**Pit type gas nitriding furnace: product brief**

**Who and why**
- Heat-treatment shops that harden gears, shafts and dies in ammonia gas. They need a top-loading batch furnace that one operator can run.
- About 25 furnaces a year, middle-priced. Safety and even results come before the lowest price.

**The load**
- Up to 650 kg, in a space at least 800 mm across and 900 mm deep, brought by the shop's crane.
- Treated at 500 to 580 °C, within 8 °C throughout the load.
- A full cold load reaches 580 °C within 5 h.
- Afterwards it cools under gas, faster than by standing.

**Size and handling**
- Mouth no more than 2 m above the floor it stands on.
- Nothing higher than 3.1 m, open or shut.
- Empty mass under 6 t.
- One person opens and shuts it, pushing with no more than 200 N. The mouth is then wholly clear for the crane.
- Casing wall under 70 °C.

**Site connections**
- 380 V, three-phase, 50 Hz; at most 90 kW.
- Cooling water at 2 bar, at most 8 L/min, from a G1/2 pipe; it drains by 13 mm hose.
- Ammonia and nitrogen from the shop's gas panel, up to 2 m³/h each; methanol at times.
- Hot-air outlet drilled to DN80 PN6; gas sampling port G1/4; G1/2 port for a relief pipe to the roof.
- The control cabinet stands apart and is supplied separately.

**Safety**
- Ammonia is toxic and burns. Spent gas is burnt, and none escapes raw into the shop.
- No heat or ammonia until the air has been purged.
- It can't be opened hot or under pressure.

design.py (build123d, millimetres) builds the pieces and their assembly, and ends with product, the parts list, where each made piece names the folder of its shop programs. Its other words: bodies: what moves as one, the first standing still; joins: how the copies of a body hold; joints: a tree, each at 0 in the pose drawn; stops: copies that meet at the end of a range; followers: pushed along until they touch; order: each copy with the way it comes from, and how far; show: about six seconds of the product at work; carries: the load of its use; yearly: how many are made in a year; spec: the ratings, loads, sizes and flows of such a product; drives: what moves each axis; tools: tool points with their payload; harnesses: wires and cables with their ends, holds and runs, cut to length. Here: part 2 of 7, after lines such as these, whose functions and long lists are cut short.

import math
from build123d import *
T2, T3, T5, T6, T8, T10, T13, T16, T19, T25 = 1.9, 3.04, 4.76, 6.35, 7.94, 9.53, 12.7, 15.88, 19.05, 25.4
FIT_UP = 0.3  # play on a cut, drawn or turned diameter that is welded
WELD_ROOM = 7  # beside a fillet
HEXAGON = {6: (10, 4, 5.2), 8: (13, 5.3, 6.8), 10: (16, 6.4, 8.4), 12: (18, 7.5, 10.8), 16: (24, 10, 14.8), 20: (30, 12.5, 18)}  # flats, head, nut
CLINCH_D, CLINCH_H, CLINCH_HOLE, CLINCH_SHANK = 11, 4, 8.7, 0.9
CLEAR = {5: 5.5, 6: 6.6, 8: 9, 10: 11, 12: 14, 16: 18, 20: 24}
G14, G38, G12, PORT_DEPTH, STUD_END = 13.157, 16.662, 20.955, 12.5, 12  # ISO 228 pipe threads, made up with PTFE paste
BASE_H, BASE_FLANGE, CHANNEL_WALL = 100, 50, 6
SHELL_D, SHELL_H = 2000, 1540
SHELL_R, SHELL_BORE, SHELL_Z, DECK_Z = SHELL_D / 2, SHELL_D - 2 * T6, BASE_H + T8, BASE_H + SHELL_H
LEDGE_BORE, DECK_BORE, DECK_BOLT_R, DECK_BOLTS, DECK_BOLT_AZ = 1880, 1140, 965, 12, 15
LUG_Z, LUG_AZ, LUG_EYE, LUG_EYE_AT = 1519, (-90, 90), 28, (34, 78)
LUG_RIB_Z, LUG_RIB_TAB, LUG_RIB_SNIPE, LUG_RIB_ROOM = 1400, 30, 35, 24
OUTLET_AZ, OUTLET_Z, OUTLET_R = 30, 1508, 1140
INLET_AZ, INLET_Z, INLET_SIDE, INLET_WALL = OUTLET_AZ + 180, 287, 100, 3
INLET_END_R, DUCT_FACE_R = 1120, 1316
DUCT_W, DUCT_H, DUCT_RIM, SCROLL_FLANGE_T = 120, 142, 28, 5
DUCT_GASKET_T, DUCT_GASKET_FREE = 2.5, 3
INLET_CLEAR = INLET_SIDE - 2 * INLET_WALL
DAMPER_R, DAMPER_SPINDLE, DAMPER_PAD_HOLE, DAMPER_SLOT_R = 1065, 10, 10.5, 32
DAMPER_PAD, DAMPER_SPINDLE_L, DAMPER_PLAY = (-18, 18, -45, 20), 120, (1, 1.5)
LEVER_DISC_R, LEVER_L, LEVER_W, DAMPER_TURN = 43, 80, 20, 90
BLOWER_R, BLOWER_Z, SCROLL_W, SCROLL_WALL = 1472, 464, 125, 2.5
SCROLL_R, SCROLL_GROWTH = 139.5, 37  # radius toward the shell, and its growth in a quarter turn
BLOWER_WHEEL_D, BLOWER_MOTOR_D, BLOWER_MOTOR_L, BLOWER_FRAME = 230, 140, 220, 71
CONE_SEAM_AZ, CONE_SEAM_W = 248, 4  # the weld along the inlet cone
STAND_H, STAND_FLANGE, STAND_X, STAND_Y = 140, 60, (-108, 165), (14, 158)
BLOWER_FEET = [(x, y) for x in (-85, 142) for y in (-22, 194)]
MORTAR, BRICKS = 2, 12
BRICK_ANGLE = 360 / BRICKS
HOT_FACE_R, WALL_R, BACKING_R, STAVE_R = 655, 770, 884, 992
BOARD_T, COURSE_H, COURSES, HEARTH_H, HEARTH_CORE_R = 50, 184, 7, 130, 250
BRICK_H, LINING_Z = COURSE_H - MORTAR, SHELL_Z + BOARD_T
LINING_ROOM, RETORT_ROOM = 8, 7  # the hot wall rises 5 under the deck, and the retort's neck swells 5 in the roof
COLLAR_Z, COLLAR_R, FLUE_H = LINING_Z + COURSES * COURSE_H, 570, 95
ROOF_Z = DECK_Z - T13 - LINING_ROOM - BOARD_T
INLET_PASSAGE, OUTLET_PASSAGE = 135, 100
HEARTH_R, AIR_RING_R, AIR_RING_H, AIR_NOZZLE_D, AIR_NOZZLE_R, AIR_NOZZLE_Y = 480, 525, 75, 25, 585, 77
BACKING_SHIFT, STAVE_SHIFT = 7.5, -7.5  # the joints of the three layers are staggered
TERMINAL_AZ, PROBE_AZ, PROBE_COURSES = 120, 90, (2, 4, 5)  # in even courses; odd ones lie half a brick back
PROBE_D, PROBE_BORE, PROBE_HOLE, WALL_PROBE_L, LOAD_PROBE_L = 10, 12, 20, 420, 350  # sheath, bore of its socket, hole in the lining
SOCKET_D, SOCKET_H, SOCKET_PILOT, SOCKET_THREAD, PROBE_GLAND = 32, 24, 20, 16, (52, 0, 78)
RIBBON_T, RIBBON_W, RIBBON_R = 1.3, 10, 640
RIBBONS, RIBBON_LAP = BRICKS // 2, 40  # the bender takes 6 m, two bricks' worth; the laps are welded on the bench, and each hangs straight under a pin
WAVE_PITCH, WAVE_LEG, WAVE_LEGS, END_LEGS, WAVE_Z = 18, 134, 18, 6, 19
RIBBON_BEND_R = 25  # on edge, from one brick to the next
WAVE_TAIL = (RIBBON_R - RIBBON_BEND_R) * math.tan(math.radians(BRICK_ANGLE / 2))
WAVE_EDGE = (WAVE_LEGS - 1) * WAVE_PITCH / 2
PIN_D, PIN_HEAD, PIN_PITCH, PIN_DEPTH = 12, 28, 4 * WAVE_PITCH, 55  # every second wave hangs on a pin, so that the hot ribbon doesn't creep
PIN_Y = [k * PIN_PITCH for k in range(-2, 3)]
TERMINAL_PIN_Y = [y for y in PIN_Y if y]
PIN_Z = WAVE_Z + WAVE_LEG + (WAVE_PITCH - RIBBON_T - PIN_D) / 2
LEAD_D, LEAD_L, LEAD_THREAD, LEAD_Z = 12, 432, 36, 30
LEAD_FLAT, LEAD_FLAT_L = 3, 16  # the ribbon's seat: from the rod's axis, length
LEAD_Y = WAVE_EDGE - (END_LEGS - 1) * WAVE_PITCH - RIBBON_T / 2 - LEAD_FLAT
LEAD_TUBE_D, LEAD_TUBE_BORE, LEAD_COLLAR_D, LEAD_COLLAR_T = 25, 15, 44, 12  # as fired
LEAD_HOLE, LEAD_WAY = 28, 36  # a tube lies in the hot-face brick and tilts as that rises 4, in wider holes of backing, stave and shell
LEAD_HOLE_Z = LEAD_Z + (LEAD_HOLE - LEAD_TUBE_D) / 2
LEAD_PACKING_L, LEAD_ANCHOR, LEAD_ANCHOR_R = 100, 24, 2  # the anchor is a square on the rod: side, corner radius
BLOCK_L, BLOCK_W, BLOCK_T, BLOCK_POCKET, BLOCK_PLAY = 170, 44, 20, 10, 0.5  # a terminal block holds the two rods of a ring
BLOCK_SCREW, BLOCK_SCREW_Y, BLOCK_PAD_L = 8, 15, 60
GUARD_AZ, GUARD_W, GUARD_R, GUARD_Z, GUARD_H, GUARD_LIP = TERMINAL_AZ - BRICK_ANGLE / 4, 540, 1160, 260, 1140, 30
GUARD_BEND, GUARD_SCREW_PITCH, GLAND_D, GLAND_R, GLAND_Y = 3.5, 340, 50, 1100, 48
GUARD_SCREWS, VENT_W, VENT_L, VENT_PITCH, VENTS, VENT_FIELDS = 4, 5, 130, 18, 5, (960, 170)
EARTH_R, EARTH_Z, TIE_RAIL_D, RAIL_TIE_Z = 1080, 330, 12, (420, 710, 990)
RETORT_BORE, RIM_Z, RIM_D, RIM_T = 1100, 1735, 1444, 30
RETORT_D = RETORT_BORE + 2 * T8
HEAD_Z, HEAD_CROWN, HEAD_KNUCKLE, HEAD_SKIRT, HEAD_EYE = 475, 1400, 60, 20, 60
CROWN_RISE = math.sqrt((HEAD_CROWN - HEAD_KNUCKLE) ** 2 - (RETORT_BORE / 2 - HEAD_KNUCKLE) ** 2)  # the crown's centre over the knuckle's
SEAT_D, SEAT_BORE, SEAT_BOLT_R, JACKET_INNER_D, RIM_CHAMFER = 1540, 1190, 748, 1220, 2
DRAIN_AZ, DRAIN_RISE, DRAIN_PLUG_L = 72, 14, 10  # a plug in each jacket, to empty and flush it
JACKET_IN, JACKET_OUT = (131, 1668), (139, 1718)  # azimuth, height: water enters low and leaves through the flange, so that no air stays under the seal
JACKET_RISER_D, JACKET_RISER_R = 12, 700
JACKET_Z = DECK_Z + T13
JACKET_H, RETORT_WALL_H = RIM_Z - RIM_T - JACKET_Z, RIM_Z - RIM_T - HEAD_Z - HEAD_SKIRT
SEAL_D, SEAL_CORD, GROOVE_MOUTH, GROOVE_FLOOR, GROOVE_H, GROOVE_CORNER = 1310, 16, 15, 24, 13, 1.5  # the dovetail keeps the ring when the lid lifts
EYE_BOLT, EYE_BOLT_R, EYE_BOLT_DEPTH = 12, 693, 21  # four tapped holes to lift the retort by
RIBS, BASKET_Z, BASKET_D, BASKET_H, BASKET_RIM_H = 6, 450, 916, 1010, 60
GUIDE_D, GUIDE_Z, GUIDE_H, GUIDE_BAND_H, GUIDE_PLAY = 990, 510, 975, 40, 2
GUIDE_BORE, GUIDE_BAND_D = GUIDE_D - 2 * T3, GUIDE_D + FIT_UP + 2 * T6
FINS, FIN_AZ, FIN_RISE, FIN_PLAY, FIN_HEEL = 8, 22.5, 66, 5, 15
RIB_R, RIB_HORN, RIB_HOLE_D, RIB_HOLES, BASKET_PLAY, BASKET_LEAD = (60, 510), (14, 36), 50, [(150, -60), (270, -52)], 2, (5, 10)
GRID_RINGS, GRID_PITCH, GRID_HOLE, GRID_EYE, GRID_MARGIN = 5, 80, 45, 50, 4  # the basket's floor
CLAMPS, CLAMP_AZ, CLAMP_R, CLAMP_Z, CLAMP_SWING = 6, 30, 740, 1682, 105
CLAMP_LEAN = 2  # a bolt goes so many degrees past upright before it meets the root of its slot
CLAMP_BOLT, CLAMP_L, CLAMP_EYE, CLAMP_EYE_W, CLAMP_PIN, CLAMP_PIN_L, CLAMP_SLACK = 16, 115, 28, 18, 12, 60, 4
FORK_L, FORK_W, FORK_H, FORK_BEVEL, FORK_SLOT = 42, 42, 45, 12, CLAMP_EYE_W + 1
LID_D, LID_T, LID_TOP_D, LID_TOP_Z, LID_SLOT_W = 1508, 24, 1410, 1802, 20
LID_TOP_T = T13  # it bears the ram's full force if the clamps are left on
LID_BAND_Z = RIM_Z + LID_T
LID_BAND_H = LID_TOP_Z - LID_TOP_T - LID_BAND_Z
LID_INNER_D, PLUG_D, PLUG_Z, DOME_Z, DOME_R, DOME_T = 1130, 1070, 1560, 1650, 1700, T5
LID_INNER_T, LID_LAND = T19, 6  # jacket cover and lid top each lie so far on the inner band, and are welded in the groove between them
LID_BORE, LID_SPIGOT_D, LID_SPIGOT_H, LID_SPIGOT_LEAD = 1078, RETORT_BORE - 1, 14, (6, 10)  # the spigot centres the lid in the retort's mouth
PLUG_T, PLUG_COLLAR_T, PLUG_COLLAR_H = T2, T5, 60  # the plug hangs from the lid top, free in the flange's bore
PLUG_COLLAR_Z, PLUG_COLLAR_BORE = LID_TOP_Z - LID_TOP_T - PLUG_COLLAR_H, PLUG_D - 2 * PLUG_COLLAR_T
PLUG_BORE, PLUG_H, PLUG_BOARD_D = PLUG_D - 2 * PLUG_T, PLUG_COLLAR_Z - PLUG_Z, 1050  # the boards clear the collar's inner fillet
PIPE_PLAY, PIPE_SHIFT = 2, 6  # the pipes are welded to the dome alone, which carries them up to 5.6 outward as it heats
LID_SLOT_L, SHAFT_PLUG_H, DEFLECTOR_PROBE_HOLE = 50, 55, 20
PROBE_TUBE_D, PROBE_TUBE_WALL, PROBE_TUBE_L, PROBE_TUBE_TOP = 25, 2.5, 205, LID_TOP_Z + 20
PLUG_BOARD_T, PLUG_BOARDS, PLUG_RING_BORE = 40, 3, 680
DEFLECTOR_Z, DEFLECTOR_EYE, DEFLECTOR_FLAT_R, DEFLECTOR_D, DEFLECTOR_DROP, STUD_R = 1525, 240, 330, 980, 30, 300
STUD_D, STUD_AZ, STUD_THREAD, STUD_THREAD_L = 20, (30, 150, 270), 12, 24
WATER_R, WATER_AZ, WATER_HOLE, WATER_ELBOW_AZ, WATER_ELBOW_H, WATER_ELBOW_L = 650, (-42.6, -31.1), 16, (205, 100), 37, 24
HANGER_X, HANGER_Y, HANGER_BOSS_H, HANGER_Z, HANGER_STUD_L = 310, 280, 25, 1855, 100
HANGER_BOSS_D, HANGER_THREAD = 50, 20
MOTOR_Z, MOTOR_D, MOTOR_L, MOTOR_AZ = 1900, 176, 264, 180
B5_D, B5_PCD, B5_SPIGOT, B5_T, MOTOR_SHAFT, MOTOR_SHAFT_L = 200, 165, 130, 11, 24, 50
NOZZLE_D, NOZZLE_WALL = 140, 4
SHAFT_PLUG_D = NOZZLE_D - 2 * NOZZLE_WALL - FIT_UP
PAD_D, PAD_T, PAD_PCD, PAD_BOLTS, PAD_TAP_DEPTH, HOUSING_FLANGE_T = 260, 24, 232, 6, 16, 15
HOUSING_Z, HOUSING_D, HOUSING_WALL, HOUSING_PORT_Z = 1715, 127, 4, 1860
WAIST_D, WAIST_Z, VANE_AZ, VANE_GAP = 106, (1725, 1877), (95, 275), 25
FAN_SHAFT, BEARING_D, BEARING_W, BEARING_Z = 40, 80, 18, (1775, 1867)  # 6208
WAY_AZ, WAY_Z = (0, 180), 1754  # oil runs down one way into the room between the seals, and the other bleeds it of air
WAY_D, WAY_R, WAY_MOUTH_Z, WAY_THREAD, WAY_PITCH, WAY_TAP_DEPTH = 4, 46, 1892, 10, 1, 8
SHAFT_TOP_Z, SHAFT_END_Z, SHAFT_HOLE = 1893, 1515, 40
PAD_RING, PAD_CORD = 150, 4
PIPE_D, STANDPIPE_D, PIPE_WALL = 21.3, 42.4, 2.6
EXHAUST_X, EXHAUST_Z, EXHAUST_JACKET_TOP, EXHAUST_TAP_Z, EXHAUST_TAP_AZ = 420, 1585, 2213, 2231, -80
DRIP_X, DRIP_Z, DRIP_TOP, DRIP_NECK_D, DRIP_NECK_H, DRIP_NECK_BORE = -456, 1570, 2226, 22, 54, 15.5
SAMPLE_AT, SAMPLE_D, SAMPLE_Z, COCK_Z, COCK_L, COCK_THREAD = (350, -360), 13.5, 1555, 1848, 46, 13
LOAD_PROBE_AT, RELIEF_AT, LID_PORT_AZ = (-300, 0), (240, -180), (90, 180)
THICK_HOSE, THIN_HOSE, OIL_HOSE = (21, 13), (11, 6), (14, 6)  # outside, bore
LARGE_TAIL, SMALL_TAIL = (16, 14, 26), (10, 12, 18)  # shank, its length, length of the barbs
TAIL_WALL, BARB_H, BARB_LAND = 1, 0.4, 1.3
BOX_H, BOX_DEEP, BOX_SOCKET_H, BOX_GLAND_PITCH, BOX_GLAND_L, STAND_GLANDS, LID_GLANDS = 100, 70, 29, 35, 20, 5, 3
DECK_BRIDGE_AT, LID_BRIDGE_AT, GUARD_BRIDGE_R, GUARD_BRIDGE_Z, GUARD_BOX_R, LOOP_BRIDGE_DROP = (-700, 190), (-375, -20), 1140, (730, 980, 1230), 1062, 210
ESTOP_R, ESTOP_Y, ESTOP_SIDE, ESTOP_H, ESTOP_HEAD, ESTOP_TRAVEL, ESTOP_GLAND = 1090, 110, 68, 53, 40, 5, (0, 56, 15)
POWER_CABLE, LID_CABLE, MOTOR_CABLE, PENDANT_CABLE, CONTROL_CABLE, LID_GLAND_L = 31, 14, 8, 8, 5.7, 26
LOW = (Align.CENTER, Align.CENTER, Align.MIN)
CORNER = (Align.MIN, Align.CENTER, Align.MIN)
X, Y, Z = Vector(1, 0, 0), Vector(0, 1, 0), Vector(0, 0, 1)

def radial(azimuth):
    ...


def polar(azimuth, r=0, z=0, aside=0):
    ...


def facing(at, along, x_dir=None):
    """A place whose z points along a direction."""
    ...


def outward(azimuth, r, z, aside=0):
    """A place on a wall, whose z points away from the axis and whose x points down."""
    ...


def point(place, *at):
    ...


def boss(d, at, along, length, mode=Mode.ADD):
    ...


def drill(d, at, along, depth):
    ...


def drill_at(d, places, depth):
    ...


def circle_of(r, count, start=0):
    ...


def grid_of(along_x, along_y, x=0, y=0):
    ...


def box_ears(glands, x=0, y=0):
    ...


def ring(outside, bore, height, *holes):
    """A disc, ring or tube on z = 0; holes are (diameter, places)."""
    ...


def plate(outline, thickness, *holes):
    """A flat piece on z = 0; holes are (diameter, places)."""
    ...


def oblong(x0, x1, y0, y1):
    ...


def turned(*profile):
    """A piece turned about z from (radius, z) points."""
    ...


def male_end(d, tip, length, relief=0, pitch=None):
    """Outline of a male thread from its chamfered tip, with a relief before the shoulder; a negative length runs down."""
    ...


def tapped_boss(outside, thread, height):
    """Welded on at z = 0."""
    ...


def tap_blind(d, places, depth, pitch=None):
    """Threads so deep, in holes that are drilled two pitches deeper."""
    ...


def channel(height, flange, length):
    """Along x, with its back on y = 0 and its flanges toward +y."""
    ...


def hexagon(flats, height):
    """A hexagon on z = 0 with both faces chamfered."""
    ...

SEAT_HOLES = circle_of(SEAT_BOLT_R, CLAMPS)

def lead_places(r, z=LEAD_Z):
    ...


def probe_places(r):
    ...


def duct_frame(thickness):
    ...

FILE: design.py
def make_duct_gasket():
    return duct_frame(DUCT_GASKET_FREE)


def make_damper_pad():
    return plate(oblong(*DAMPER_PAD), T10, (DAMPER_PAD_HOLE, [(0, 0)]), (6, [(0, -DAMPER_SLOT_R)]))


def make_damper_spindle():
    return ring(DAMPER_SPINDLE, 0, DAMPER_SPINDLE_L)


def make_damper_blade():
    wide, high = (INLET_CLEAR / 2 - play for play in DAMPER_PLAY)
    return plate(oblong(-wide, wide, -high, high), T3)


def make_damper_lever():
    """The ends of its slot stop it shut and open."""
    with BuildPart() as part:
        with BuildSketch():
            Circle(LEVER_DISC_R)
            SlotCenterPoint((0, LEVER_L / 2), (0, LEVER_L), LEVER_W)
            SlotArc(Edge.make_circle(DAMPER_SLOT_R, start_angle=270.5 - DAMPER_TURN, end_angle=269.5), CLEAR[6], mode=Mode.SUBTRACT)
            Circle((DAMPER_SPINDLE + 0.1) / 2, mode=Mode.SUBTRACT)
        extrude(amount=T5)
    return part.part


def make_wing_screw():
    with BuildPart() as part:
        add(turned((0, -12), (3, -12), (3, 0), (6.5, 0), (5, 8), (0, 8)))
        with BuildSketch(Plane.XZ):
            Polygon((-5, 2), (5, 2), (16, 10), (13, 16), (3, 8), (-3, 8), (-13, 16), (-16, 10), align=None)
        extrude(amount=1.2, both=True)
    return part.part


STAND_HOLES = [(x - sum(STAND_X) / 2, y - STAND_Y[1], STAND_H) for x, y in BLOWER_FEET[1::2]]


def make_blower_stand_channel():
    with BuildPart() as part:
        add(channel(STAND_H, STAND_FLANGE, STAND_X[1] - STAND_X[0]))
        drill_at(CLEAR[8], [facing(at, -Z) for at in STAND_HOLES], CHANNEL_WALL)
    return part.part


def make_blower_stand_web():
    return plate(oblong(0, STAND_Y[1] - STAND_Y[0], 0, STAND_H), T6)


def volute(inset):
    """The scroll's outline with its bottom outlet, seen from the inlet."""
    mouth = BLOWER_R - DUCT_FACE_R
    top = INLET_Z - BLOWER_Z + DUCT_H / 2 + SCROLL_WALL - inset
    spiral = [tuple(radial(a) * (SCROLL_R - inset + SCROLL_GROWTH * a / 90))[:2] for a in range(0, 271, 45)]
    tongue, knee = (70 - inset, top), tuple(radial(-30) * (SCROLL_R - inset - SCROLL_GROWTH / 3))[:2]
    with BuildSketch(Plane.XZ) as outline:
        with BuildLine():
            ThreePointArc(tongue, knee, spiral[0])
            ThreePointArc(*spiral[0:3])
            ThreePointArc(*spiral[2:5])
            ThreePointArc(*spiral[4:7])
            Polyline(spiral[-1], (mouth, spiral[-1][1]), (mouth, top), tongue)
        make_face()
    return outline.sketch


def make_blower_scroll():
    with BuildPart() as part:
        extrude(volute(0), SCROLL_W / 2, both=True)
        extrude(volute(SCROLL_WALL), SCROLL_W / 2 - SCROLL_WALL, both=True, mode=Mode.SUBTRACT)
        with Locations(outward(180, DUCT_FACE_R - BLOWER_R, INLET_Z - BLOWER_Z)):
            add(duct_frame(SCROLL_FLANGE_T))
        drill(200, (0, 0, 0), -Y, SCROLL_W)
        drill(20, (0, 0, 0), Y, SCROLL_W)
        with Locations((85, -SCROLL_W / 2, -195)):
            Box(80, 2, 65)  # rating plate
    return part.part


def make_blower_inlet():
    """z points out of the scroll's front wall."""
    throat, mouth = (85.5, 1.5), (114, 75)
    start, end = (point(polar(CONE_SEAM_AZ, *at)) for at in (throat, mouth))
    with BuildPart() as part:
        add(turned(mouth, (137, 75), (137, 71), (115.5, 71), (89, 3), (134, 3), (134, 0), (88, 0), (69, -42), (66, -42), throat))
        boss(CONE_SEAM_W, start, end - start, (end - start).length - 1)
        drill_at(8, [(*at, 70) for at in circle_of(126, 8)], 6)
        with BuildSketch(Plane.XY.offset(3)):
            with PolarLocations(123, 8):
                RegularPolygon(6.5, 6, major_radius=False)
        extrude(amount=6)
    return part.part


def make_blower_wheel():
    """z points from the scroll's middle to the motor."""
    with BuildPart() as part:
        with BuildSketch(Plane.XY.offset(-18)):
            with PolarLocations(0.41 * BLOWER_WHEEL_D, 12):
                Rectangle(46, 2, rotation=40)
        extrude(amount=68)
        with Locations((0, 0, -19)):
            add(ring(BLOWER_WHEEL_D, 146, 2))
        boss(BLOWER_WHEEL_D, (0, 0, 50), Z, 3)
        boss(40, (0, 0, 22), Z, 30)
        with Locations((0, 0, 12)):
            add(hexagon(HEXAGON[12][0], 10))  # the hub's nut
        boss(14, (0, 0, 50), Z, 160)
    return part.part


def motor_gland(d, length):
    return -0.6 * d, 58, 0.4 * length


def finned_motor(d, length):
    """A fan-cooled motor from its front face on z = 0, with its terminal box toward -x."""
    with BuildPart() as part:
        Cylinder(0.47 * d, 0.1 * length, align=LOW)
        with BuildSketch(Plane.XY.offset(0.1 * length)):
            Circle(0.43 * d)
            with PolarLocations(0.45 * d, 24, 7.5):
                Rectangle(0.1 * d, 3)
        extrude(amount=0.6 * length)
        boss(d, (0, 0, 0.7 * length), Z, 0.3 * length)
        fillet(part.edges().sort_by(Axis.Z)[-1], 0.14 * d)
        with Locations((-0.52 * d, 0, 0.4 * length)):
            Box(0.36 * d, 80, 80)
        boss(20, motor_gland(d, length), -Y, 18)
    return part.part


def make_blower_motor():
    with BuildPart() as part:
        add(finned_motor(BLOWER_MOTOR_D, BLOWER_MOTOR_L))
        with Locations((0, BLOWER_FRAME - 9, 0.4 * BLOWER_MOTOR_L)):
            Box(130, 18, 110)  # feet
        drill(14.1, (0, 0, 0), Z, 150)
    return part.part


def make_blower_base():
    """An angle frame, with the motor's pedestal on it."""
    (left, front), (right, back) = BLOWER_FEET[0], BLOWER_FEET[-1]
    height = BLOWER_Z - BLOWER_FRAME - STAND_H
    with BuildPart() as part:
        with Locations(((left + right) / 2, (front + back) / 2, 0)):
            Box(right - left + 30, back - front + 56, 4, align=LOW)
            Box(right - left - 30, back - front + 56, 32, align=LOW)
            Box(right - left - 38, back - front + 48, 32, align=LOW, mode=Mode.SUBTRACT)
        with Locations((0, SCROLL_W / 2, 28)):
            Box(140, back + 28 - SCROLL_W / 2, height - 28, align=(Align.CENTER, Align.MIN, Align.MIN))
        with Locations((0, SCROLL_W / 2 + 4, 28)):
            Box(132, back + 20 - SCROLL_W / 2, height - 32, align=(Align.CENTER, Align.MIN, Align.MIN), mode=Mode.SUBTRACT)
        drill_at(CLEAR[8], BLOWER_FEET, 4)
    return part.part


# ---------------------------------------------------------------- lining

RIB_GROOVE = polar(-STAVE_SHIFT, LEDGE_BORE / 2 - MORTAR, LUG_RIB_Z - WELD_ROOM - LINING_Z)
AIR_FLOOR = INLET_Z - INLET_SIDE / 2 - LINING_Z
AIR_NOZZLES = [(AIR_NOZZLE_R, side * AIR_NOZZLE_Y) for side in (-1, 1)]


def sector(inner, outer, height, angle=BRICK_ANGLE, flat=False):
    """A block of a ring about +x, less its mortar joints; flat: its hot face is plane."""
    with BuildPart() as part:
        with BuildSketch():
            Circle(outer)
            if flat:
                with Locations((inner, 0)):
                    Rectangle(3 * outer, 3 * outer, align=(Align.MAX, Align.CENTER), mode=Mode.SUBTRACT)
            elif inner:
                Circle(inner, mode=Mode.SUBTRACT)
        extrude(amount=height)
        for side in (-1, 1):
            inward = radial(side * (angle / 2 - 90))
            split(bisect_by=Plane(origin=inward * MORTAR / 2, z_dir=inward))
    return part.part


def pierced(block, kind, turn=0, lead_hole=LEAD_HOLE):
    """A block of a course with the passage of its kind, which lies turn degrees off its middle."""
    with BuildPart() as part:
        add(block)
        if kind == "terminal":
            drill_at(lead_hole, [outward(turn, 0, LEAD_HOLE_Z, side * LEAD_Y) for side in (-1, 1)], SHELL_R)
        if kind == "probe":
            drill_at(PROBE_HOLE, [outward(turn, 0, COURSE_H / 2)], SHELL_R)
        if kind == "inlet":
            with Locations(polar(turn, 0, AIR_FLOOR)):
                Box(SHELL_R, INLET_SIDE, COURSE_H, align=CORNER, mode=Mode.SUBTRACT)
    return part.part


def make_floor_board():
    return sector(0, STAVE_R - 1, BOARD_T, 90)


def make_roof_board():
    return sector(RETORT_D / 2 + RETORT_ROOM, BACKING_R, BOARD_T, 90)


def make_hearth_core():
    return ring(2 * HEARTH_CORE_R, 0, HEARTH_H)


def make_hearth_brick():
    return sector(HEARTH_CORE_R + MORTAR, HEARTH_R, HEARTH_H)


def make_air_brick():
    """With the wall's first course, twelve make a ring duct, whose nozzles blow the cooling air up all round the retort."""
    with BuildPart() as part:
        add(sector(HEARTH_R + MORTAR, WALL_R, BRICK_H))
        split(bisect_by=Plane.YZ.offset(HOT_FACE_R - MORTAR), keep=Keep.BOTTOM)
        with Locations((AIR_RING_R, 0, AIR_FLOOR)):
            Box(WALL_R, WALL_R, AIR_RING_H, align=CORNER, mode=Mode.SUBTRACT)
        drill_at(AIR_NOZZLE_D, [(*at, AIR_FLOOR) for at in AIR_NOZZLES], COURSE_H)
    return part.part


def wall_block():
    return sector(HOT_FACE_R, WALL_R, BRICK_H, flat=True)


def pinned_block(pins):
    with BuildPart() as part:
        add(wall_block())
        drill_at(PIN_D + 0.2, [outward(0, HOT_FACE_R, PIN_Z, y) for y in pins], PIN_DEPTH)
    return part.part


def make_wall_brick():
    return pinned_block(PIN_Y)


def make_terminal_brick():
    return pierced(pinned_block(TERMINAL_PIN_Y), "terminal")


def make_probe_brick():
    return pierced(make_wall_brick(), "probe")


def make_inlet_brick():
    return pierced(wall_block(), "inlet")


def make_backing_brick():
    return sector(WALL_R + MORTAR, BACKING_R, BRICK_H)


def make_terminal_backing():
    return pierced(make_backing_brick(), "terminal", -BACKING_SHIFT, LEAD_WAY)


def make_probe_backing():
    return pierced(make_backing_brick(), "probe", -BACKING_SHIFT)


def make_inlet_backing():
    return pierced(make_backing_brick(), "inlet", -BACKING_SHIFT)


def make_mortar_bed():
    """Spread over a course; its thickness brings the next one to the height of the shell's holes."""
    with BuildPart() as part:
        with BuildSketch():
            Circle(BACKING_R)
            for turn in (0, BRICK_ANGLE / 2):
                RegularPolygon(HOT_FACE_R, BRICKS, major_radius=False, rotation=turn, mode=Mode.SUBTRACT)
        extrude(amount=MORTAR)
    return part.part


def make_collar_brick():
    return sector(COLLAR_R, BACKING_R, ROOF_Z - COLLAR_Z)


def make_flue_brick():
    with BuildPart() as part:
        add(make_collar_brick())
        Box(SHELL_R, INLET_SIDE, FLUE_H, align=CORNER, mode=Mode.SUBTRACT)
    return part.part


def make_stave():
    return sector(BACKING_R + MORTAR, STAVE_R, DECK_Z - 2 * T13 - LINING_Z)


def make_lug_stave():
    """Grooved for a lug's rib and its welds."""
    with BuildPart() as part:
        add(make_stave())
        with Locations(RIB_GROOVE):
            Box(SHELL_R - LEDGE_BORE / 2, LUG_RIB_ROOM, DECK_Z - LUG_RIB_Z, align=CORNER, mode=Mode.SUBTRACT)
    return part.part


def holed_stave(azimuth, d, places):
    with BuildPart() as part:
        add(make_lug_stave() if azimuth in LUG_AZ else make_stave())
        with Locations(polar(azimuth + STAVE_SHIFT, 0, LINING_Z).inverse()):
            drill_at(d, places, SHELL_R)
    return part.part


def make_terminal_stave():
    return holed_stave(TERMINAL_AZ, LEAD_WAY, lead_places(0, LEAD_HOLE_Z))


def make_probe_stave():
    return holed_stave(PROBE_AZ, PROBE_HOLE, probe_places(0))


def make_inlet_stave():
    return holed_stave(INLET_AZ, INLET_PASSAGE, [outward(INLET_AZ, 0, INLET_Z)])


def make_outlet_stave():
    return holed_stave(OUTLET_AZ, OUTLET_PASSAGE, [outward(OUTLET_AZ, 0, OUTLET_Z)])


# ---------------------------------------------------------------- heaters

def ribbon_path(start=None, end=None, aside=0):
    """Corners of the ribbon's centre line before one brick, from -x on. It starts and ends at (leg, height), or else in a tail that leads on to the next brick."""
    low, high = -WAVE_PITCH / 2, WAVE_LEG + WAVE_PITCH / 2
    legs = [Vector(k * WAVE_PITCH - WAVE_EDGE, y) for k in range(WAVE_LEGS) for y in (low, high)[::-1 if k % 2 else 1]]
    corners = [Vector(-WAVE_TAIL, low), *legs, Vector(WAVE_TAIL, low)]
    if end:
        *corners, last = corners[:2 * end[0] + 3]
        corners.append(Vector(last.X, end[1]))
    if start:
        first, *corners = corners[2 * start[0] + 2:]
        corners[:0] = [Vector(first.X + aside, y) for y in (start[1], first.Y)]
    return corners


def wave_radii(corners):
    """Each wave turns in a half circle."""
    spans = [WAVE_PITCH, *[min((b - a).length, WAVE_PITCH) for a, b in zip(corners[1:], corners[2:-1])], WAVE_PITCH]
    return [min(pair) / 2 for pair in zip(spans, spans[1:])]


def waves_at(brick):
    return polar(brick * BRICK_ANGLE, RIBBON_R - RIBBON_W / 2, WAVE_Z) * facing((0, 0, 0), X, Y)


LAP_START, LAP_END = ribbon_path(start=(WAVE_LEGS // 2, WAVE_LEG), aside=RIBBON_T), ribbon_path(end=(WAVE_LEGS // 2, WAVE_LEG - RIBBON_LAP))
FIRST_RIBBON = [ribbon_path(start=(WAVE_LEGS - END_LEGS, 0)), ribbon_path(), LAP_END]
MIDDLE_RIBBON = [LAP_START, ribbon_path(), LAP_END]
LAST_RIBBON = [LAP_START, ribbon_path(), ribbon_path(end=(END_LEGS - 1, 0))]


def waves(corners):
    """Ribbon on edge, bent round each corner."""
    runs = [(b - a).normalized() for a, b in zip(corners, corners[1:])]
    edges, ends = [], []
    for off in (-RIBBON_T / 2, RIBBON_T / 2):
        here = first = corners[0] + Z.cross(runs[0]) * off
        for corner, into, out, r in zip(corners[1:], runs, runs[1:], wave_radii(corners)):
            begin, end = corner - into * r + Z.cross(into) * off, corner + out * r + Z.cross(out) * off
            if (begin - here).length > 0.01:
                edges.append(Edge.make_line(here, begin))
            edges.append(Edge.make_tangent_arc(begin, into, end))
            here = end
        last = corners[-1] + Z.cross(runs[-1]) * off
        edges.append(Edge.make_line(here, last))
        ends.append((first, last))
    with BuildPart() as part:
        extrude(Face(Wire(edges + [Edge.make_line(a, b) for a, b in zip(*ends)])), RIBBON_W, dir=Z)
    return part.part


def ribbon(paths):
    """One length, from the brick on +x past the next to the third; z = 0 is the underside of its course."""
    with BuildSketch() as bend:
        with BuildLine():
            inner = CenterArc((RIBBON_R - RIBBON_BEND_R, WAVE_TAIL), RIBBON_BEND_R - RIBBON_W / 2, 0, BRICK_ANGLE)
            outer = CenterArc((RIBBON_R - RIBBON_BEND_R, WAVE_TAIL), RIBBON_BEND_R + RIBBON_W / 2, 0, BRICK_ANGLE)
            for at in (0, 1):
                Line(inner @ at, outer @ at)
        make_face()
    with BuildPart() as part:
        with BuildSketch(Plane.XY.offset(WAVE_Z - (WAVE_PITCH + RIBBON_T) / 2)), Locations(polar(0), polar(BRICK_ANGLE)):
            add(bend.sketch)
        extrude(amount=RIBBON_T, dir=Z)
        add([waves_at(k) * waves(path) for k, path in enumerate(paths)])
    return part.part


def make_heater_first_ribbon():
    return ribbon(FIRST_RIBBON)


def make_heater_ribbon():
    return ribbon(MIDDLE_RIBBON)


def make_heater_last_ribbon():
    return ribbon(LAST_RIBBON)


def make_heater_pin():
    """From its tip in the brick to the head that keeps the ribbon on."""
    neck = PIN_DEPTH + HOT_FACE_R - RIBBON_R + RIBBON_W / 2 + 1
    return turned((0, 0), (PIN_D / 2, 0), (PIN_D / 2, neck), (PIN_HEAD / 2, neck), (PIN_HEAD / 2, neck + 6), (0, neck + 6))


def make_lead_out():
    """The ribbon's end is welded on the flat."""
    with BuildPart() as part:
        add(turned((0, LEAD_L), *male_end(LEAD_D, LEAD_L, -LEAD_L), (0, 0)))
        with Locations((LEAD_FLAT, 0, 0)):
            Box(LEAD_D, LEAD_D, LEAD_FLAT_L, align=CORNER, mode=Mode.SUBTRACT)
    return part.part


def make_lead_anchor():
    """Welded on the rod from its inner side; it takes the spanner's torque and the wire's pull into the terminal block."""
    with BuildPart() as part:
        with BuildSketch():
            RectangleRounded(LEAD_ANCHOR, LEAD_ANCHOR, LEAD_ANCHOR_R)
            Circle((LEAD_D + FIT_UP) / 2, mode=Mode.SUBTRACT)
        extrude(amount=T5)
    return part.part


def make_lead_tube():
    """Its collar covers the shell's hole at z = 0, and is caught under the terminal block."""
    bore, r, collar, inside = LEAD_TUBE_BORE / 2, LEAD_TUBE_D / 2, LEAD_COLLAR_D / 2, HOT_FACE_R - SHELL_R
    return turned((bore, inside), (r, inside), (r, 0), (collar, 0), (collar, LEAD_COLLAR_T), (bore, LEAD_COLLAR_T))


def make_lead_packing():
    """Soft fibre round a tube: it shuts the hole against the furnace's air, and lets the tube tilt."""
    return ring(LEAD_WAY - FIT_UP, 0, LEAD_PACKING_L, (LEAD_TUBE_D + 0.1, [(LEAD_HOLE_Z - LEAD_Z, 0)]))


def make_rod_packing():
    """Fibre paper, wound and cemented on a rod: it shuts the tube's bore, so that the blower drives no hot air at the terminals."""
    return ring(LEAD_TUBE_BORE, LEAD_D, LEAD_PACKING_L)


BLOCK_RODS, BLOCK_HOLES = ([(0, side * y) for side in (-1, 1)] for y in (LEAD_Y, BLOCK_SCREW_Y))


def make_terminal_pad():
    return plate(oblong(-BLOCK_W / 2, BLOCK_W / 2, -BLOCK_PAD_L / 2, BLOCK_PAD_L / 2), T13, (BLOCK_SCREW, BLOCK_HOLES))


def make_terminal_block():
    """It lies on its pad at z = 0; the inner nut of each rod draws the anchor into a square pocket."""
    with BuildPart() as part:
        with BuildSketch():
            RectangleRounded(BLOCK_W, BLOCK_L, 6)
        extrude(amount=BLOCK_T)
        chamfer(part.edges().group_by(Axis.Z)[-1], 1)
        with BuildSketch(), Locations(*BLOCK_RODS):
            RectangleRounded(LEAD_ANCHOR + BLOCK_PLAY, LEAD_ANCHOR + BLOCK_PLAY, LEAD_ANCHOR_R)
        extrude(amount=BLOCK_POCKET, mode=Mode.SUBTRACT)
        drill_at(CLEAR[LEAD_D], BLOCK_RODS, BLOCK_T)
        drill_at(CLEAR[BLOCK_SCREW], BLOCK_HOLES, BLOCK_T)
    return part.part


GUARD_DEPTH = GUARD_R - math.sqrt(SHELL_R**2 - (GUARD_W / 2 - T3) ** 2)
GUARD_SCREW_Z = [(k - (GUARD_SCREWS - 1) / 2) * GUARD_SCREW_PITCH for k in range(GUARD_SCREWS)]
GUARD_SCREW_IN = GUARD_LIP - 11
GUARD_HOLES = [(z, side * (GUARD_W / 2 - GUARD_SCREW_IN)) for side in (-1, 1) for z in GUARD_SCREW_Z]
GUARD_SIDE_NUTS = [facing((-T3, -GUARD_SCREW_IN, z), -X) for z in GUARD_SCREW_Z] + [facing((x, -T3, 0), -Y) for x, _ in box_ears(LID_GLANDS, GUARD_BOX_R - GUARD_R)]
ESTOP_FEET = [(side * (ESTOP_SIDE / 2 + 11), 0) for side in (-1, 1)]
ESTOP_HOLES = [(ESTOP_R - GUARD_R + x, ESTOP_Y) for x, _ in ESTOP_FEET]


def make_guard_side():
    """An angle, with its outer corner on the z axis and its middle at z = 0."""
    with BuildPart() as part:
        with BuildSketch() as section:
            Polygon((0, 0), (-GUARD_DEPTH, 0), (-GUARD_DEPTH, -T3), (-T3, -T3), (-T3, -GUARD_LIP), (0, -GUARD_LIP), align=None)
            fillet(section.vertices().sort_by_distance((-T3, -T3, 0))[0], GUARD_BEND)
            fillet(section.vertices().sort_by_distance((0, 0, 0))[0], GUARD_BEND + T3)
        extrude(amount=GUARD_H / 2, both=True)
        drill_at(CLINCH_HOLE, [at * Pos(0, 0, -T3) for at in GUARD_SIDE_NUTS], T3)
    return part.part


def guard_end(*holes):
    with BuildPart() as part:
        add(plate(oblong(-GUARD_DEPTH, 0, -GUARD_W / 2, GUARD_W / 2), T5, *holes))
        drill(SHELL_D, (-GUARD_R, 0, 0), Z, T5)
    return part.part


def make_guard_top():
    return guard_end((CLINCH_HOLE, ESTOP_HOLES))


def make_gland_plate():
    return guard_end((GLAND_D + 0.3, [(GLAND_R - GUARD_R, side * GLAND_Y) for side in (-1, 1)]))


def make_guard_cover():
    with BuildPart() as part:
        with BuildSketch():
            RectangleRounded(GUARD_H + 2 * T5, GUARD_W, 5)
            with Locations(*GUARD_HOLES):
                Circle(CLEAR[6] / 2, mode=Mode.SUBTRACT)
            with GridLocations(*VENT_FIELDS, 2, 2), GridLocations(VENT_PITCH, 1, VENTS, 1):
                Rectangle(VENT_W, VENT_L, mode=Mode.SUBTRACT)
        extrude(amount=T2)
    return part.part


def make_tie_rail():
    return ring(TIE_RAIL_D, 0, GUARD_H)


def make_power_gland():
    with BuildPart() as part:
        add(hexagon(55, 9))
        add(turned((0, -11), (GLAND_D / 2, -11), (GLAND_D / 2, 30), (20, 36), (0, 36)))
        with Locations((0, 0, 14)):
            add(hexagon(55, 14))
        drill(POWER_CABLE, (0, 0, -11), Z, 47)
    return part.part


def make_gland_nut():
    with BuildPart() as part:
        with BuildSketch():
            RegularPolygon(27.5, 6, major_radius=False)
            Circle(GLAND_D / 2, mode=Mode.SUBTRACT)
        extrude(amount=5)
    return part.part


def make_probe(length):
    """Type K probe with a terminal head; the shoulder of its G1/2 fitting is at z = 0."""
    with BuildPart() as part:
        add(turned((0, -length), (PROBE_D / 2, -length), (PROBE_D / 2, -14), (G12 / 2, -14), (G12 / 2, 0), (6, 0), (6, 60), (36, 60), (36, 102), (28, 110), (0, 110)))
        add(hexagon(27, 11))
        boss(20, PROBE_GLAND, -X, 30)
    return part.part


# ---------------------------------------------------------------- retort, clamps and load

EYE_BOLT_HOLES = circle_of(EYE_BOLT_R, 4, 45)
GROOVE_FLANK = [(GROOVE_MOUTH / 2, 0), (GROOVE_FLOOR / 2, GROOVE_H - GROOVE_CORNER), (GROOVE_FLOOR / 2 - GROOVE_CORNER, GROOVE_H)]
SEAL_GROOVE = [(SEAL_D / 2 + side * half, RIM_T - depth) for side in (1, -1) for half, depth in GROOVE_FLANK[::side]]
FLANGE_PORT = outward(JACKET_OUT[0], RIM_D / 2, JACKET_OUT[1] - RIM_Z + RIM_T) * Rot(180, 0, 0)
FLANGE_PORT_D, FLANGE_PORT_DEPTH = THICK_HOSE[1] - 2 * TAIL_WALL, RIM_D / 2 - JACKET_RISER_R
JACKET_RISER_AT, JACKET_RISER_H = radial(JACKET_OUT[0]) * JACKET_RISER_R, point(FLANGE_PORT).Z + JACKET_RISER_D / 2
FORK_PIN_X, FORK_PIN_Z, FORK_DROOP = CLAMP_R - RIM_D / 2, CLAMP_Z - JACKET_Z, math.radians(CLAMP_SWING - 90)
FORK_FLOOR = FORK_PIN_Z - CLAMP_BOLT / 2 / math.cos(FORK_DROOP) - (FORK_L - FORK_PIN_X) * math.tan(FORK_DROOP)
FORK_HOLE = CLAMP_PIN + 0.2
CLAMP_NUT_AT, CLAMP_NUT_H = LID_BAND_Z - CLAMP_Z + CLAMP_SLACK, 24
CLAMP_RUN_OFF = CLAMP_L - CLAMP_NUT_AT  # from slack until the nut leaves its bolt


def make_retort_wall():
    """It hangs under the flange by a full butt weld, made from the bore; nothing else holds its neck, which spreads the fall in temperature."""
    return ring(RETORT_D, RETORT_BORE, RETORT_WALL_H)


def make_retort_head():
    """A torispherical head with the spinner's centre hole; z = 0 is where the knuckle meets the skirt."""
    knuckle = RETORT_BORE / 2 - HEAD_KNUCKLE
    eye, angle = math.degrees(math.asin(HEAD_EYE / 2 / HEAD_CROWN)), math.degrees(math.atan2(knuckle, CROWN_RISE))
    with BuildPart() as part:
        with BuildSketch(Plane.XZ):
            with BuildLine():
                inner = CenterArc((0, CROWN_RISE), HEAD_CROWN, eye - 90, angle - eye)
                outer = CenterArc((0, CROWN_RISE), HEAD_CROWN + T8, eye - 90, angle - eye)
                for t in (0, T8):
                    CenterArc((knuckle, 0), HEAD_KNUCKLE + t, angle - 90, 90 - angle)
                Line(inner @ 0, outer @ 0)
                Polyline((RETORT_BORE / 2, 0), (RETORT_BORE / 2, HEAD_SKIRT), (RETORT_D / 2, HEAD_SKIRT), (RETORT_D / 2, 0))
            make_face()
        revolve(axis=Axis.Z)
    return part.part


def make_retort_plug():
    return ring(HEAD_EYE - FIT_UP, 0, T8)


def make_retort_flange():
    bore = RETORT_BORE / 2
    with BuildPart() as part:
        add(turned((bore, 0), (RIM_D / 2, 0), (RIM_D / 2, RIM_T), *SEAL_GROOVE, (bore + RIM_CHAMFER, RIM_T), (bore, RIM_T - RIM_CHAMFER)))
        tap_blind(EYE_BOLT, [facing((*at, RIM_T), -Z) for at in EYE_BOLT_HOLES], EYE_BOLT_DEPTH)
        drill(JACKET_RISER_D, JACKET_RISER_AT, Z, JACKET_RISER_H)
        drill_at(FLANGE_PORT_D, [FLANGE_PORT], FLANGE_PORT_DEPTH)
        drill_at(LARGE_TAIL[0], [FLANGE_PORT], T6)
    return part.part


def make_seat_ring():
    """The floor of the water jacket; its bore stays clear of the retort"""
    return ring(SEAT_D, SEAT_BORE, T13, (CLEAR[12], SEAT_HOLES))


def ported_tube(outside, wall, length, port, ports):
    """A tube on z = 0 with side holes at (azimuth, z)."""
    with BuildPart() as part:
        add(ring(outside, outside - 2 * wall, length))
        drill_at(port, [outward(azimuth, 0, z) for azimuth, z in ports], outside)
    return part.part


def drained(band, outside):
    """A jacket's outer band, tapped G1/4 for its plug."""
    with BuildPart() as part:
        add(band)
        drill_at(G14, [outward(DRAIN_AZ, 0, DRAIN_RISE)], outside)
    return part.part


def make_screw_plug(d, length, key):
    with BuildPart() as part:
        Cylinder(d / 2, length, align=LOW)
        with BuildSketch(Plane.XY.offset(length)):
            RegularPolygon(key / 2, 6, major_radius=False)
        extrude(amount=-length / 2, mode=Mode.SUBTRACT)
    return part.part


def make_jacket_outer_band():
    return drained(ported_tube(RIM_D, T6, JACKET_H, LARGE_TAIL[0], [(JACKET_IN[0], JACKET_IN[1] - JACKET_Z)]), RIM_D)


def make_jacket_inner_band():
    return ring(JACKET_INNER_D, JACKET_INNER_D - 2 * T6, JACKET_H)


def baffle(outer, inner, height):
    """Stands between a jacket's inlet and outlet, so that the water goes all round; the outer band is drawn up to it."""
    return plate(oblong(0, (outer - inner) / 2 - T6 - FIT_UP, 0, height), T6)


def make_jacket_baffle():
    return baffle(RIM_D, JACKET_INNER_D, JACKET_H)


def make_support_rib():
    """Stands on the head; the guide cylinder covers the step, and the ramp leads whatever it admits down to the basket's seat on y = 0."""
    step, horn, (wide, high), deep = GUIDE_Z - BASKET_Z, GUIDE_BAND_D / 2 + GUIDE_PLAY, RIB_HORN, CROWN_RISE - HEAD_CROWN
    with BuildPart() as part:
        with BuildSketch():
            Polygon((RIB_R[0], deep), (RIB_R[1], deep), (RIB_R[1], 0), (horn + wide, step), (horn + wide, step + high), (horn + wide / 2, step + high), (horn, step + high / 3), (horn, step),
                    (GUIDE_BORE / 2 + GUIDE_PLAY, step), (BASKET_D / 2 + GRID_MARGIN - BASKET_LEAD[0] + BASKET_PLAY, 0), (RIB_R[0], 0), align=None)
            with Locations((0, HEAD_Z + CROWN_RISE - BASKET_Z)):
                Circle(math.sqrt(HEAD_CROWN**2 - T13**2), mode=Mode.INTERSECT)
            with Locations(*RIB_HOLES):
                Circle(RIB_HOLE_D / 2, mode=Mode.SUBTRACT)
        extrude(amount=T13)
    return part.part


# Holes for crane hooks
GUIDE_HOOKS = 40, [(azimuth, GUIDE_H - GUIDE_BAND_H - 26) for azimuth in STUD_AZ]
BASKET_HOOKS = 50, [(azimuth, BASKET_H - BASKET_RIM_H - 26) for azimuth in STUD_AZ]


def make_guide_cylinder():
    return ported_tube(GUIDE_D, T3, GUIDE_H, *GUIDE_HOOKS)


def make_guide_band():
    """One is drawn round each end of the guide cylinder, and its seam is closed in place."""
    return ring(GUIDE_BAND_D, GUIDE_D + FIT_UP, GUIDE_BAND_H)


def make_guide_fin():
    """Hooks over the guide's top edge at y = 0: its slope leads the basket in, and its back bears on the retort when it is struck."""
    back, band = RETORT_BORE / 2 - FIN_PLAY, GUIDE_BAND_D / 2
    return plate([(GUIDE_BORE / 2, 0), (band, 0), (band, -GUIDE_BAND_H), (back - FIN_HEEL, -GUIDE_BAND_H), (back, -FIN_HEEL), (back, FIN_RISE)], T8)


BASKET_BEVEL = [(BASKET_D / 2 + GRID_MARGIN + across * BASKET_LEAD[0], up * BASKET_LEAD[1]) for across, up in ((-1, 0), (1, 0), (1, 2))]


def basket_grid():
    holes = [at for k in range(1, GRID_RINGS + 1) for at in circle_of(GRID_PITCH * k, 6 * k, 30 / k)]
    return ring(BASKET_D + 2 * GRID_MARGIN, GRID_EYE, T13, (GRID_HOLE, holes))


def make_basket_floor():
    """Its bevelled edge slides off the guide's mouth."""
    with BuildPart() as part:
        add(basket_grid())
        add(turned(*BASKET_BEVEL), mode=Mode.SUBTRACT)
    return part.part


def make_basket_wall():
    return ported_tube(BASKET_D, T5, BASKET_H, *BASKET_HOOKS)


def make_basket_rim():
    """It is drawn round the wall, and its seam is closed in place."""
    return ring(BASKET_D + FIT_UP + 2 * T8, BASKET_D + FIT_UP, BASKET_RIM_H)


def make_clamp_fork():
    """Its back is welded to the jacket at x = 0; the folded bolt lies on the edge of the slot."""
    with BuildPart() as part:
        Box(FORK_L, FORK_W, FORK_H, align=CORNER)
        chamfer(part.edges().filter_by(Axis.Y).group_by(Axis.Z)[-1].sort_by(Axis.X)[-1], FORK_BEVEL)
        with Locations((0, 0, FORK_FLOOR)):
            Box(FORK_L, FORK_SLOT, FORK_H, align=CORNER, mode=Mode.SUBTRACT)
        drill(FORK_HOLE, (FORK_PIN_X, -FORK_W / 2, FORK_PIN_Z), Y, FORK_W)
    return part.part


def make_swing_bolt():
    with BuildPart() as part:
        boss(CLAMP_EYE, (0, -CLAMP_EYE_W / 2, 0), Y, CLAMP_EYE_W)
        Cylinder(CLAMP_BOLT / 2, CLAMP_L, align=LOW)
        chamfer(part.edges().sort_by(Axis.Z)[-1], 1.5)
        drill(CLAMP_PIN + 0.2, (0, -CLAMP_EYE_W / 2, 0), Y, CLAMP_EYE_W)
    return part.part

def make_collar_nut():
    with BuildPart() as part:
        add(hexagon(HEXAGON[CLAMP_BOLT][0], CLAMP_NUT_H))
        Cylinder(15.5, 4, align=LOW)
        drill(CLAMP_BOLT, (0, 0, 0), Z, CLAMP_NUT_H)
    return part.part


# ---------------------------------------------------------------- lid

WATER_PORTS = [tuple(radial(azimuth) * WATER_R)[:2] for azimuth in WATER_AZ]
HANGERS = grid_of(2 * HANGER_X, 2 * HANGER_Y)
STUDS = [tuple(radial(azimuth) * STUD_R)[:2] for azimuth in STUD_AZ]
PAD_HOLES = circle_of(PAD_PCD / 2, PAD_BOLTS, 30)
PAD_BORE, PAD_GROOVE, PAD_GROOVE_H = HOUSING_D + 0.5, (PAD_RING + 2 * PAD_CORD + 0.5, PAD_RING - 2.5), 0.8 * PAD_CORD
MOTOR_HOLES = circle_of(B5_PCD / 2, 4, 45)
LID_SLOT_R = CLAMP_R - (LID_BAND_Z - CLAMP_Z) * math.tan(math.radians(CLAMP_LEAN)) - CLAMP_BOLT / 2 / math.cos(math.radians(CLAMP_LEAN))
LID_SPIGOT = [(LID_SPIGOT_D / 2 - LID_SPIGOT_LEAD[0], -LID_SPIGOT_H), (LID_SPIGOT_D / 2, LID_SPIGOT_LEAD[1] - LID_SPIGOT_H), (LID_SPIGOT_D / 2, 0)]


def dome_z(r, t=0):
    """Height of the dome's underside, or of the face t above it, at a radius."""
    return DOME_Z - DOME_R + math.sqrt((DOME_R + t) ** 2 - r**2)


DOME_EYE, DOME_RIM = (math.degrees(math.asin(d / 2 / r)) for d, r in ((SHAFT_HOLE, DOME_R), (PLUG_BORE - FIT_UP, DOME_R + DOME_T)))  # degrees off the axis
NOZZLE_Z = dome_z(NOZZLE_D / 2 - NOZZLE_WALL, DOME_T)


def lid_passages(play):
    return [(PIPE_D + play, [(EXHAUST_X, 0)]), (STANDPIPE_D + play, [(DRIP_X, 0)]), (SAMPLE_D + play, [SAMPLE_AT]), (PROBE_TUBE_D + play, [LOAD_PROBE_AT, RELIEF_AT])]


def make_lid_flange():
    with BuildPart() as part:
        add(turned((LID_BORE / 2, -LID_SPIGOT_H), *LID_SPIGOT, (LID_D / 2, 0), (LID_D / 2, LID_T), (LID_BORE / 2, LID_T)))
        with BuildSketch():
            with PolarLocations(LID_SLOT_R + LID_SLOT_L / 2, CLAMPS, CLAMP_AZ):
                SlotOverall(LID_SLOT_L, LID_SLOT_W)
        extrude(amount=LID_T, mode=Mode.SUBTRACT)
    return part.part


def make_lid_outer_band():
    return drained(ring(LID_TOP_D, LID_TOP_D - 2 * T6, LID_BAND_H), LID_TOP_D)


def make_lid_inner_band():
    return ring(LID_INNER_D, LID_INNER_D - 2 * LID_INNER_T, LID_BAND_H)


def make_water_baffle():
    return baffle(LID_TOP_D, LID_INNER_D, LID_BAND_H)


def make_lid_jacket_cover():
    return ring(LID_TOP_D, LID_INNER_D - 2 * LID_LAND, LID_TOP_T, (WATER_HOLE, WATER_PORTS))


def make_lid_top():
    """The pipes slide in radial slots, which also let the air and damp of the insulation out"""
    with BuildPart() as part:
        with BuildSketch():
            Circle(LID_INNER_D / 2 - LID_INNER_T + LID_LAND)
            Circle((NOZZLE_D + FIT_UP) / 2, mode=Mode.SUBTRACT)
            for d, places in lid_passages(PIPE_PLAY):
                for at in map(Vector, places):
                    SlotCenterPoint(at + at.normalized() * PIPE_SHIFT / 2, at, d, mode=Mode.SUBTRACT)
        extrude(amount=LID_TOP_T)
    return part.part


def make_plug_collar():
    """Welded under the lid top from both sides. It is thicker than the wall, so that the fall in temperature, and with it the flare, is small at that seam."""
    return ring(PLUG_D, PLUG_COLLAR_BORE, PLUG_COLLAR_H)


def make_plug_wall():
    """Thin, so that it follows the hot dome's 6 of growth. It is drawn round the dome before its seam is closed, and butts on the collar."""
    return ring(PLUG_D, PLUG_BORE, PLUG_H)


def make_plug_dome():
    """z = 0 is the crown of its underside."""
    with BuildPart() as part:
        with BuildSketch(Plane.XZ):
            with BuildLine():
                under = CenterArc((0, -DOME_R), DOME_R, 90 - DOME_RIM, DOME_RIM - DOME_EYE)
                over = CenterArc((0, -DOME_R), DOME_R + DOME_T, 90 - DOME_RIM, DOME_RIM - DOME_EYE)
                for at in (0, 1):
                    Line(under @ at, over @ at)
            make_face()
        revolve(axis=Axis.Z)
        for d, places in lid_passages(FIT_UP) + [(STUD_D + FIT_UP, STUDS)]:
            drill_at(d, [(*at, -150) for at in places], 170)
    return part.part


def make_plug_board():
    return ring(PLUG_BOARD_D, NOZZLE_D + 1, PLUG_BOARD_T, *lid_passages(PIPE_PLAY + 2 * PIPE_SHIFT))


def make_plug_ring():
    return ring(PLUG_BOARD_D, PLUG_RING_BORE, PLUG_BOARD_T, *lid_passages(PIPE_PLAY + 2 * PIPE_SHIFT)[:3])


def make_fan_nozzle():
    return ring(NOZZLE_D, NOZZLE_D - 2 * NOZZLE_WALL, LID_TOP_Z - NOZZLE_Z)


def make_shaft_plug():
    """Its cool face is z = 0; the rebate round its hot face clears the weld at the nozzle's foot."""
    with BuildPart() as part:
        add(ring(SHAFT_PLUG_D, SHAFT_HOLE, SHAFT_PLUG_H))
        with Locations((0, 0, SHAFT_PLUG_H - WELD_ROOM)):
            add(ring(NOZZLE_D, SHAFT_PLUG_D - 2 * WELD_ROOM, WELD_ROOM), mode=Mode.SUBTRACT)
    return part.part


def make_fan_pad():
    """Its bolt holes are blind: the gas reaches its underside."""
    r, bore = PAD_D / 2, PAD_BORE / 2
    with BuildPart() as part:
        add(turned((bore, 0), (r, 0), (r, PAD_T), (bore + 1.5, PAD_T), (bore, PAD_T - 1.5)))
        tap_blind(10, [facing((*at, PAD_T), -Z) for at in PAD_HOLES], PAD_TAP_DEPTH)
        with Locations((0, 0, PAD_T - PAD_GROOVE_H)):
            add(ring(*PAD_GROOVE, PAD_GROOVE_H), mode=Mode.SUBTRACT)
    return part.part


def make_probe_tube():
    """One leads the load's probe through the plug, and one the gas to the relief valve's cooler."""
    return ring(PROBE_TUBE_D, PROBE_TUBE_D - 2 * PROBE_TUBE_WALL, PROBE_TUBE_L)


def make_hanger_boss():
    """With the arm off, the four take M20 eye bolts to sling the lid by."""
    return tapped_boss(HANGER_BOSS_D, HANGER_THREAD, HANGER_BOSS_H)


def make_deflector_stud():
    """z = 0 is the shoulder that the deflector is drawn up to."""
    top = round(dome_z(STUD_R, DOME_T) - DEFLECTOR_Z)
    return turned((0, -STUD_THREAD_L), *male_end(STUD_THREAD, -STUD_THREAD_L, STUD_THREAD_L, 3), (STUD_D / 2, 0), (STUD_D / 2, top), (0, top))


def make_deflector():
    rim = DEFLECTOR_D / 2
    slope = math.atan2(DEFLECTOR_DROP, rim - DEFLECTOR_FLAT_R)
    with BuildPart() as part:
        add(turned((DEFLECTOR_EYE / 2, 0), (DEFLECTOR_FLAT_R, 0), (rim, -DEFLECTOR_DROP), (rim + T3 * math.sin(slope), T3 * math.cos(slope) - DEFLECTOR_DROP),
                   (DEFLECTOR_FLAT_R + T3 * math.tan(slope / 2), T3), (DEFLECTOR_EYE / 2, T3)))
        drill_at(CLEAR[12], STUDS, T3)
        drill_at(DEFLECTOR_PROBE_HOLE, [LOAD_PROBE_AT], T3)
    return part.part


# ---------------------------------------------------------------- fan

HOUSING_NECK = MOTOR_Z - HOUSING_FLANGE_T - HOUSING_Z
HOUSING_PORT_AZ = (130, 60)  # water in and out
HOUSING_EASED_Z = (BEARING_Z[0] + BEARING_W + 2, BEARING_Z[1] - 2)  # the bore is wider between the two seats
WAY_MOUTHS = [outward(azimuth, B5_D / 2, WAY_MOUTH_Z) for azimuth in WAY_AZ]
WAY_FEET = [polar(azimuth, WAY_R, HOUSING_Z) * Rot(180, 0, 0) for azimuth in WAY_AZ]
WAY_SIDES = [outward(azimuth, WAIST_D / 2, WAY_Z) for azimuth in WAY_AZ]
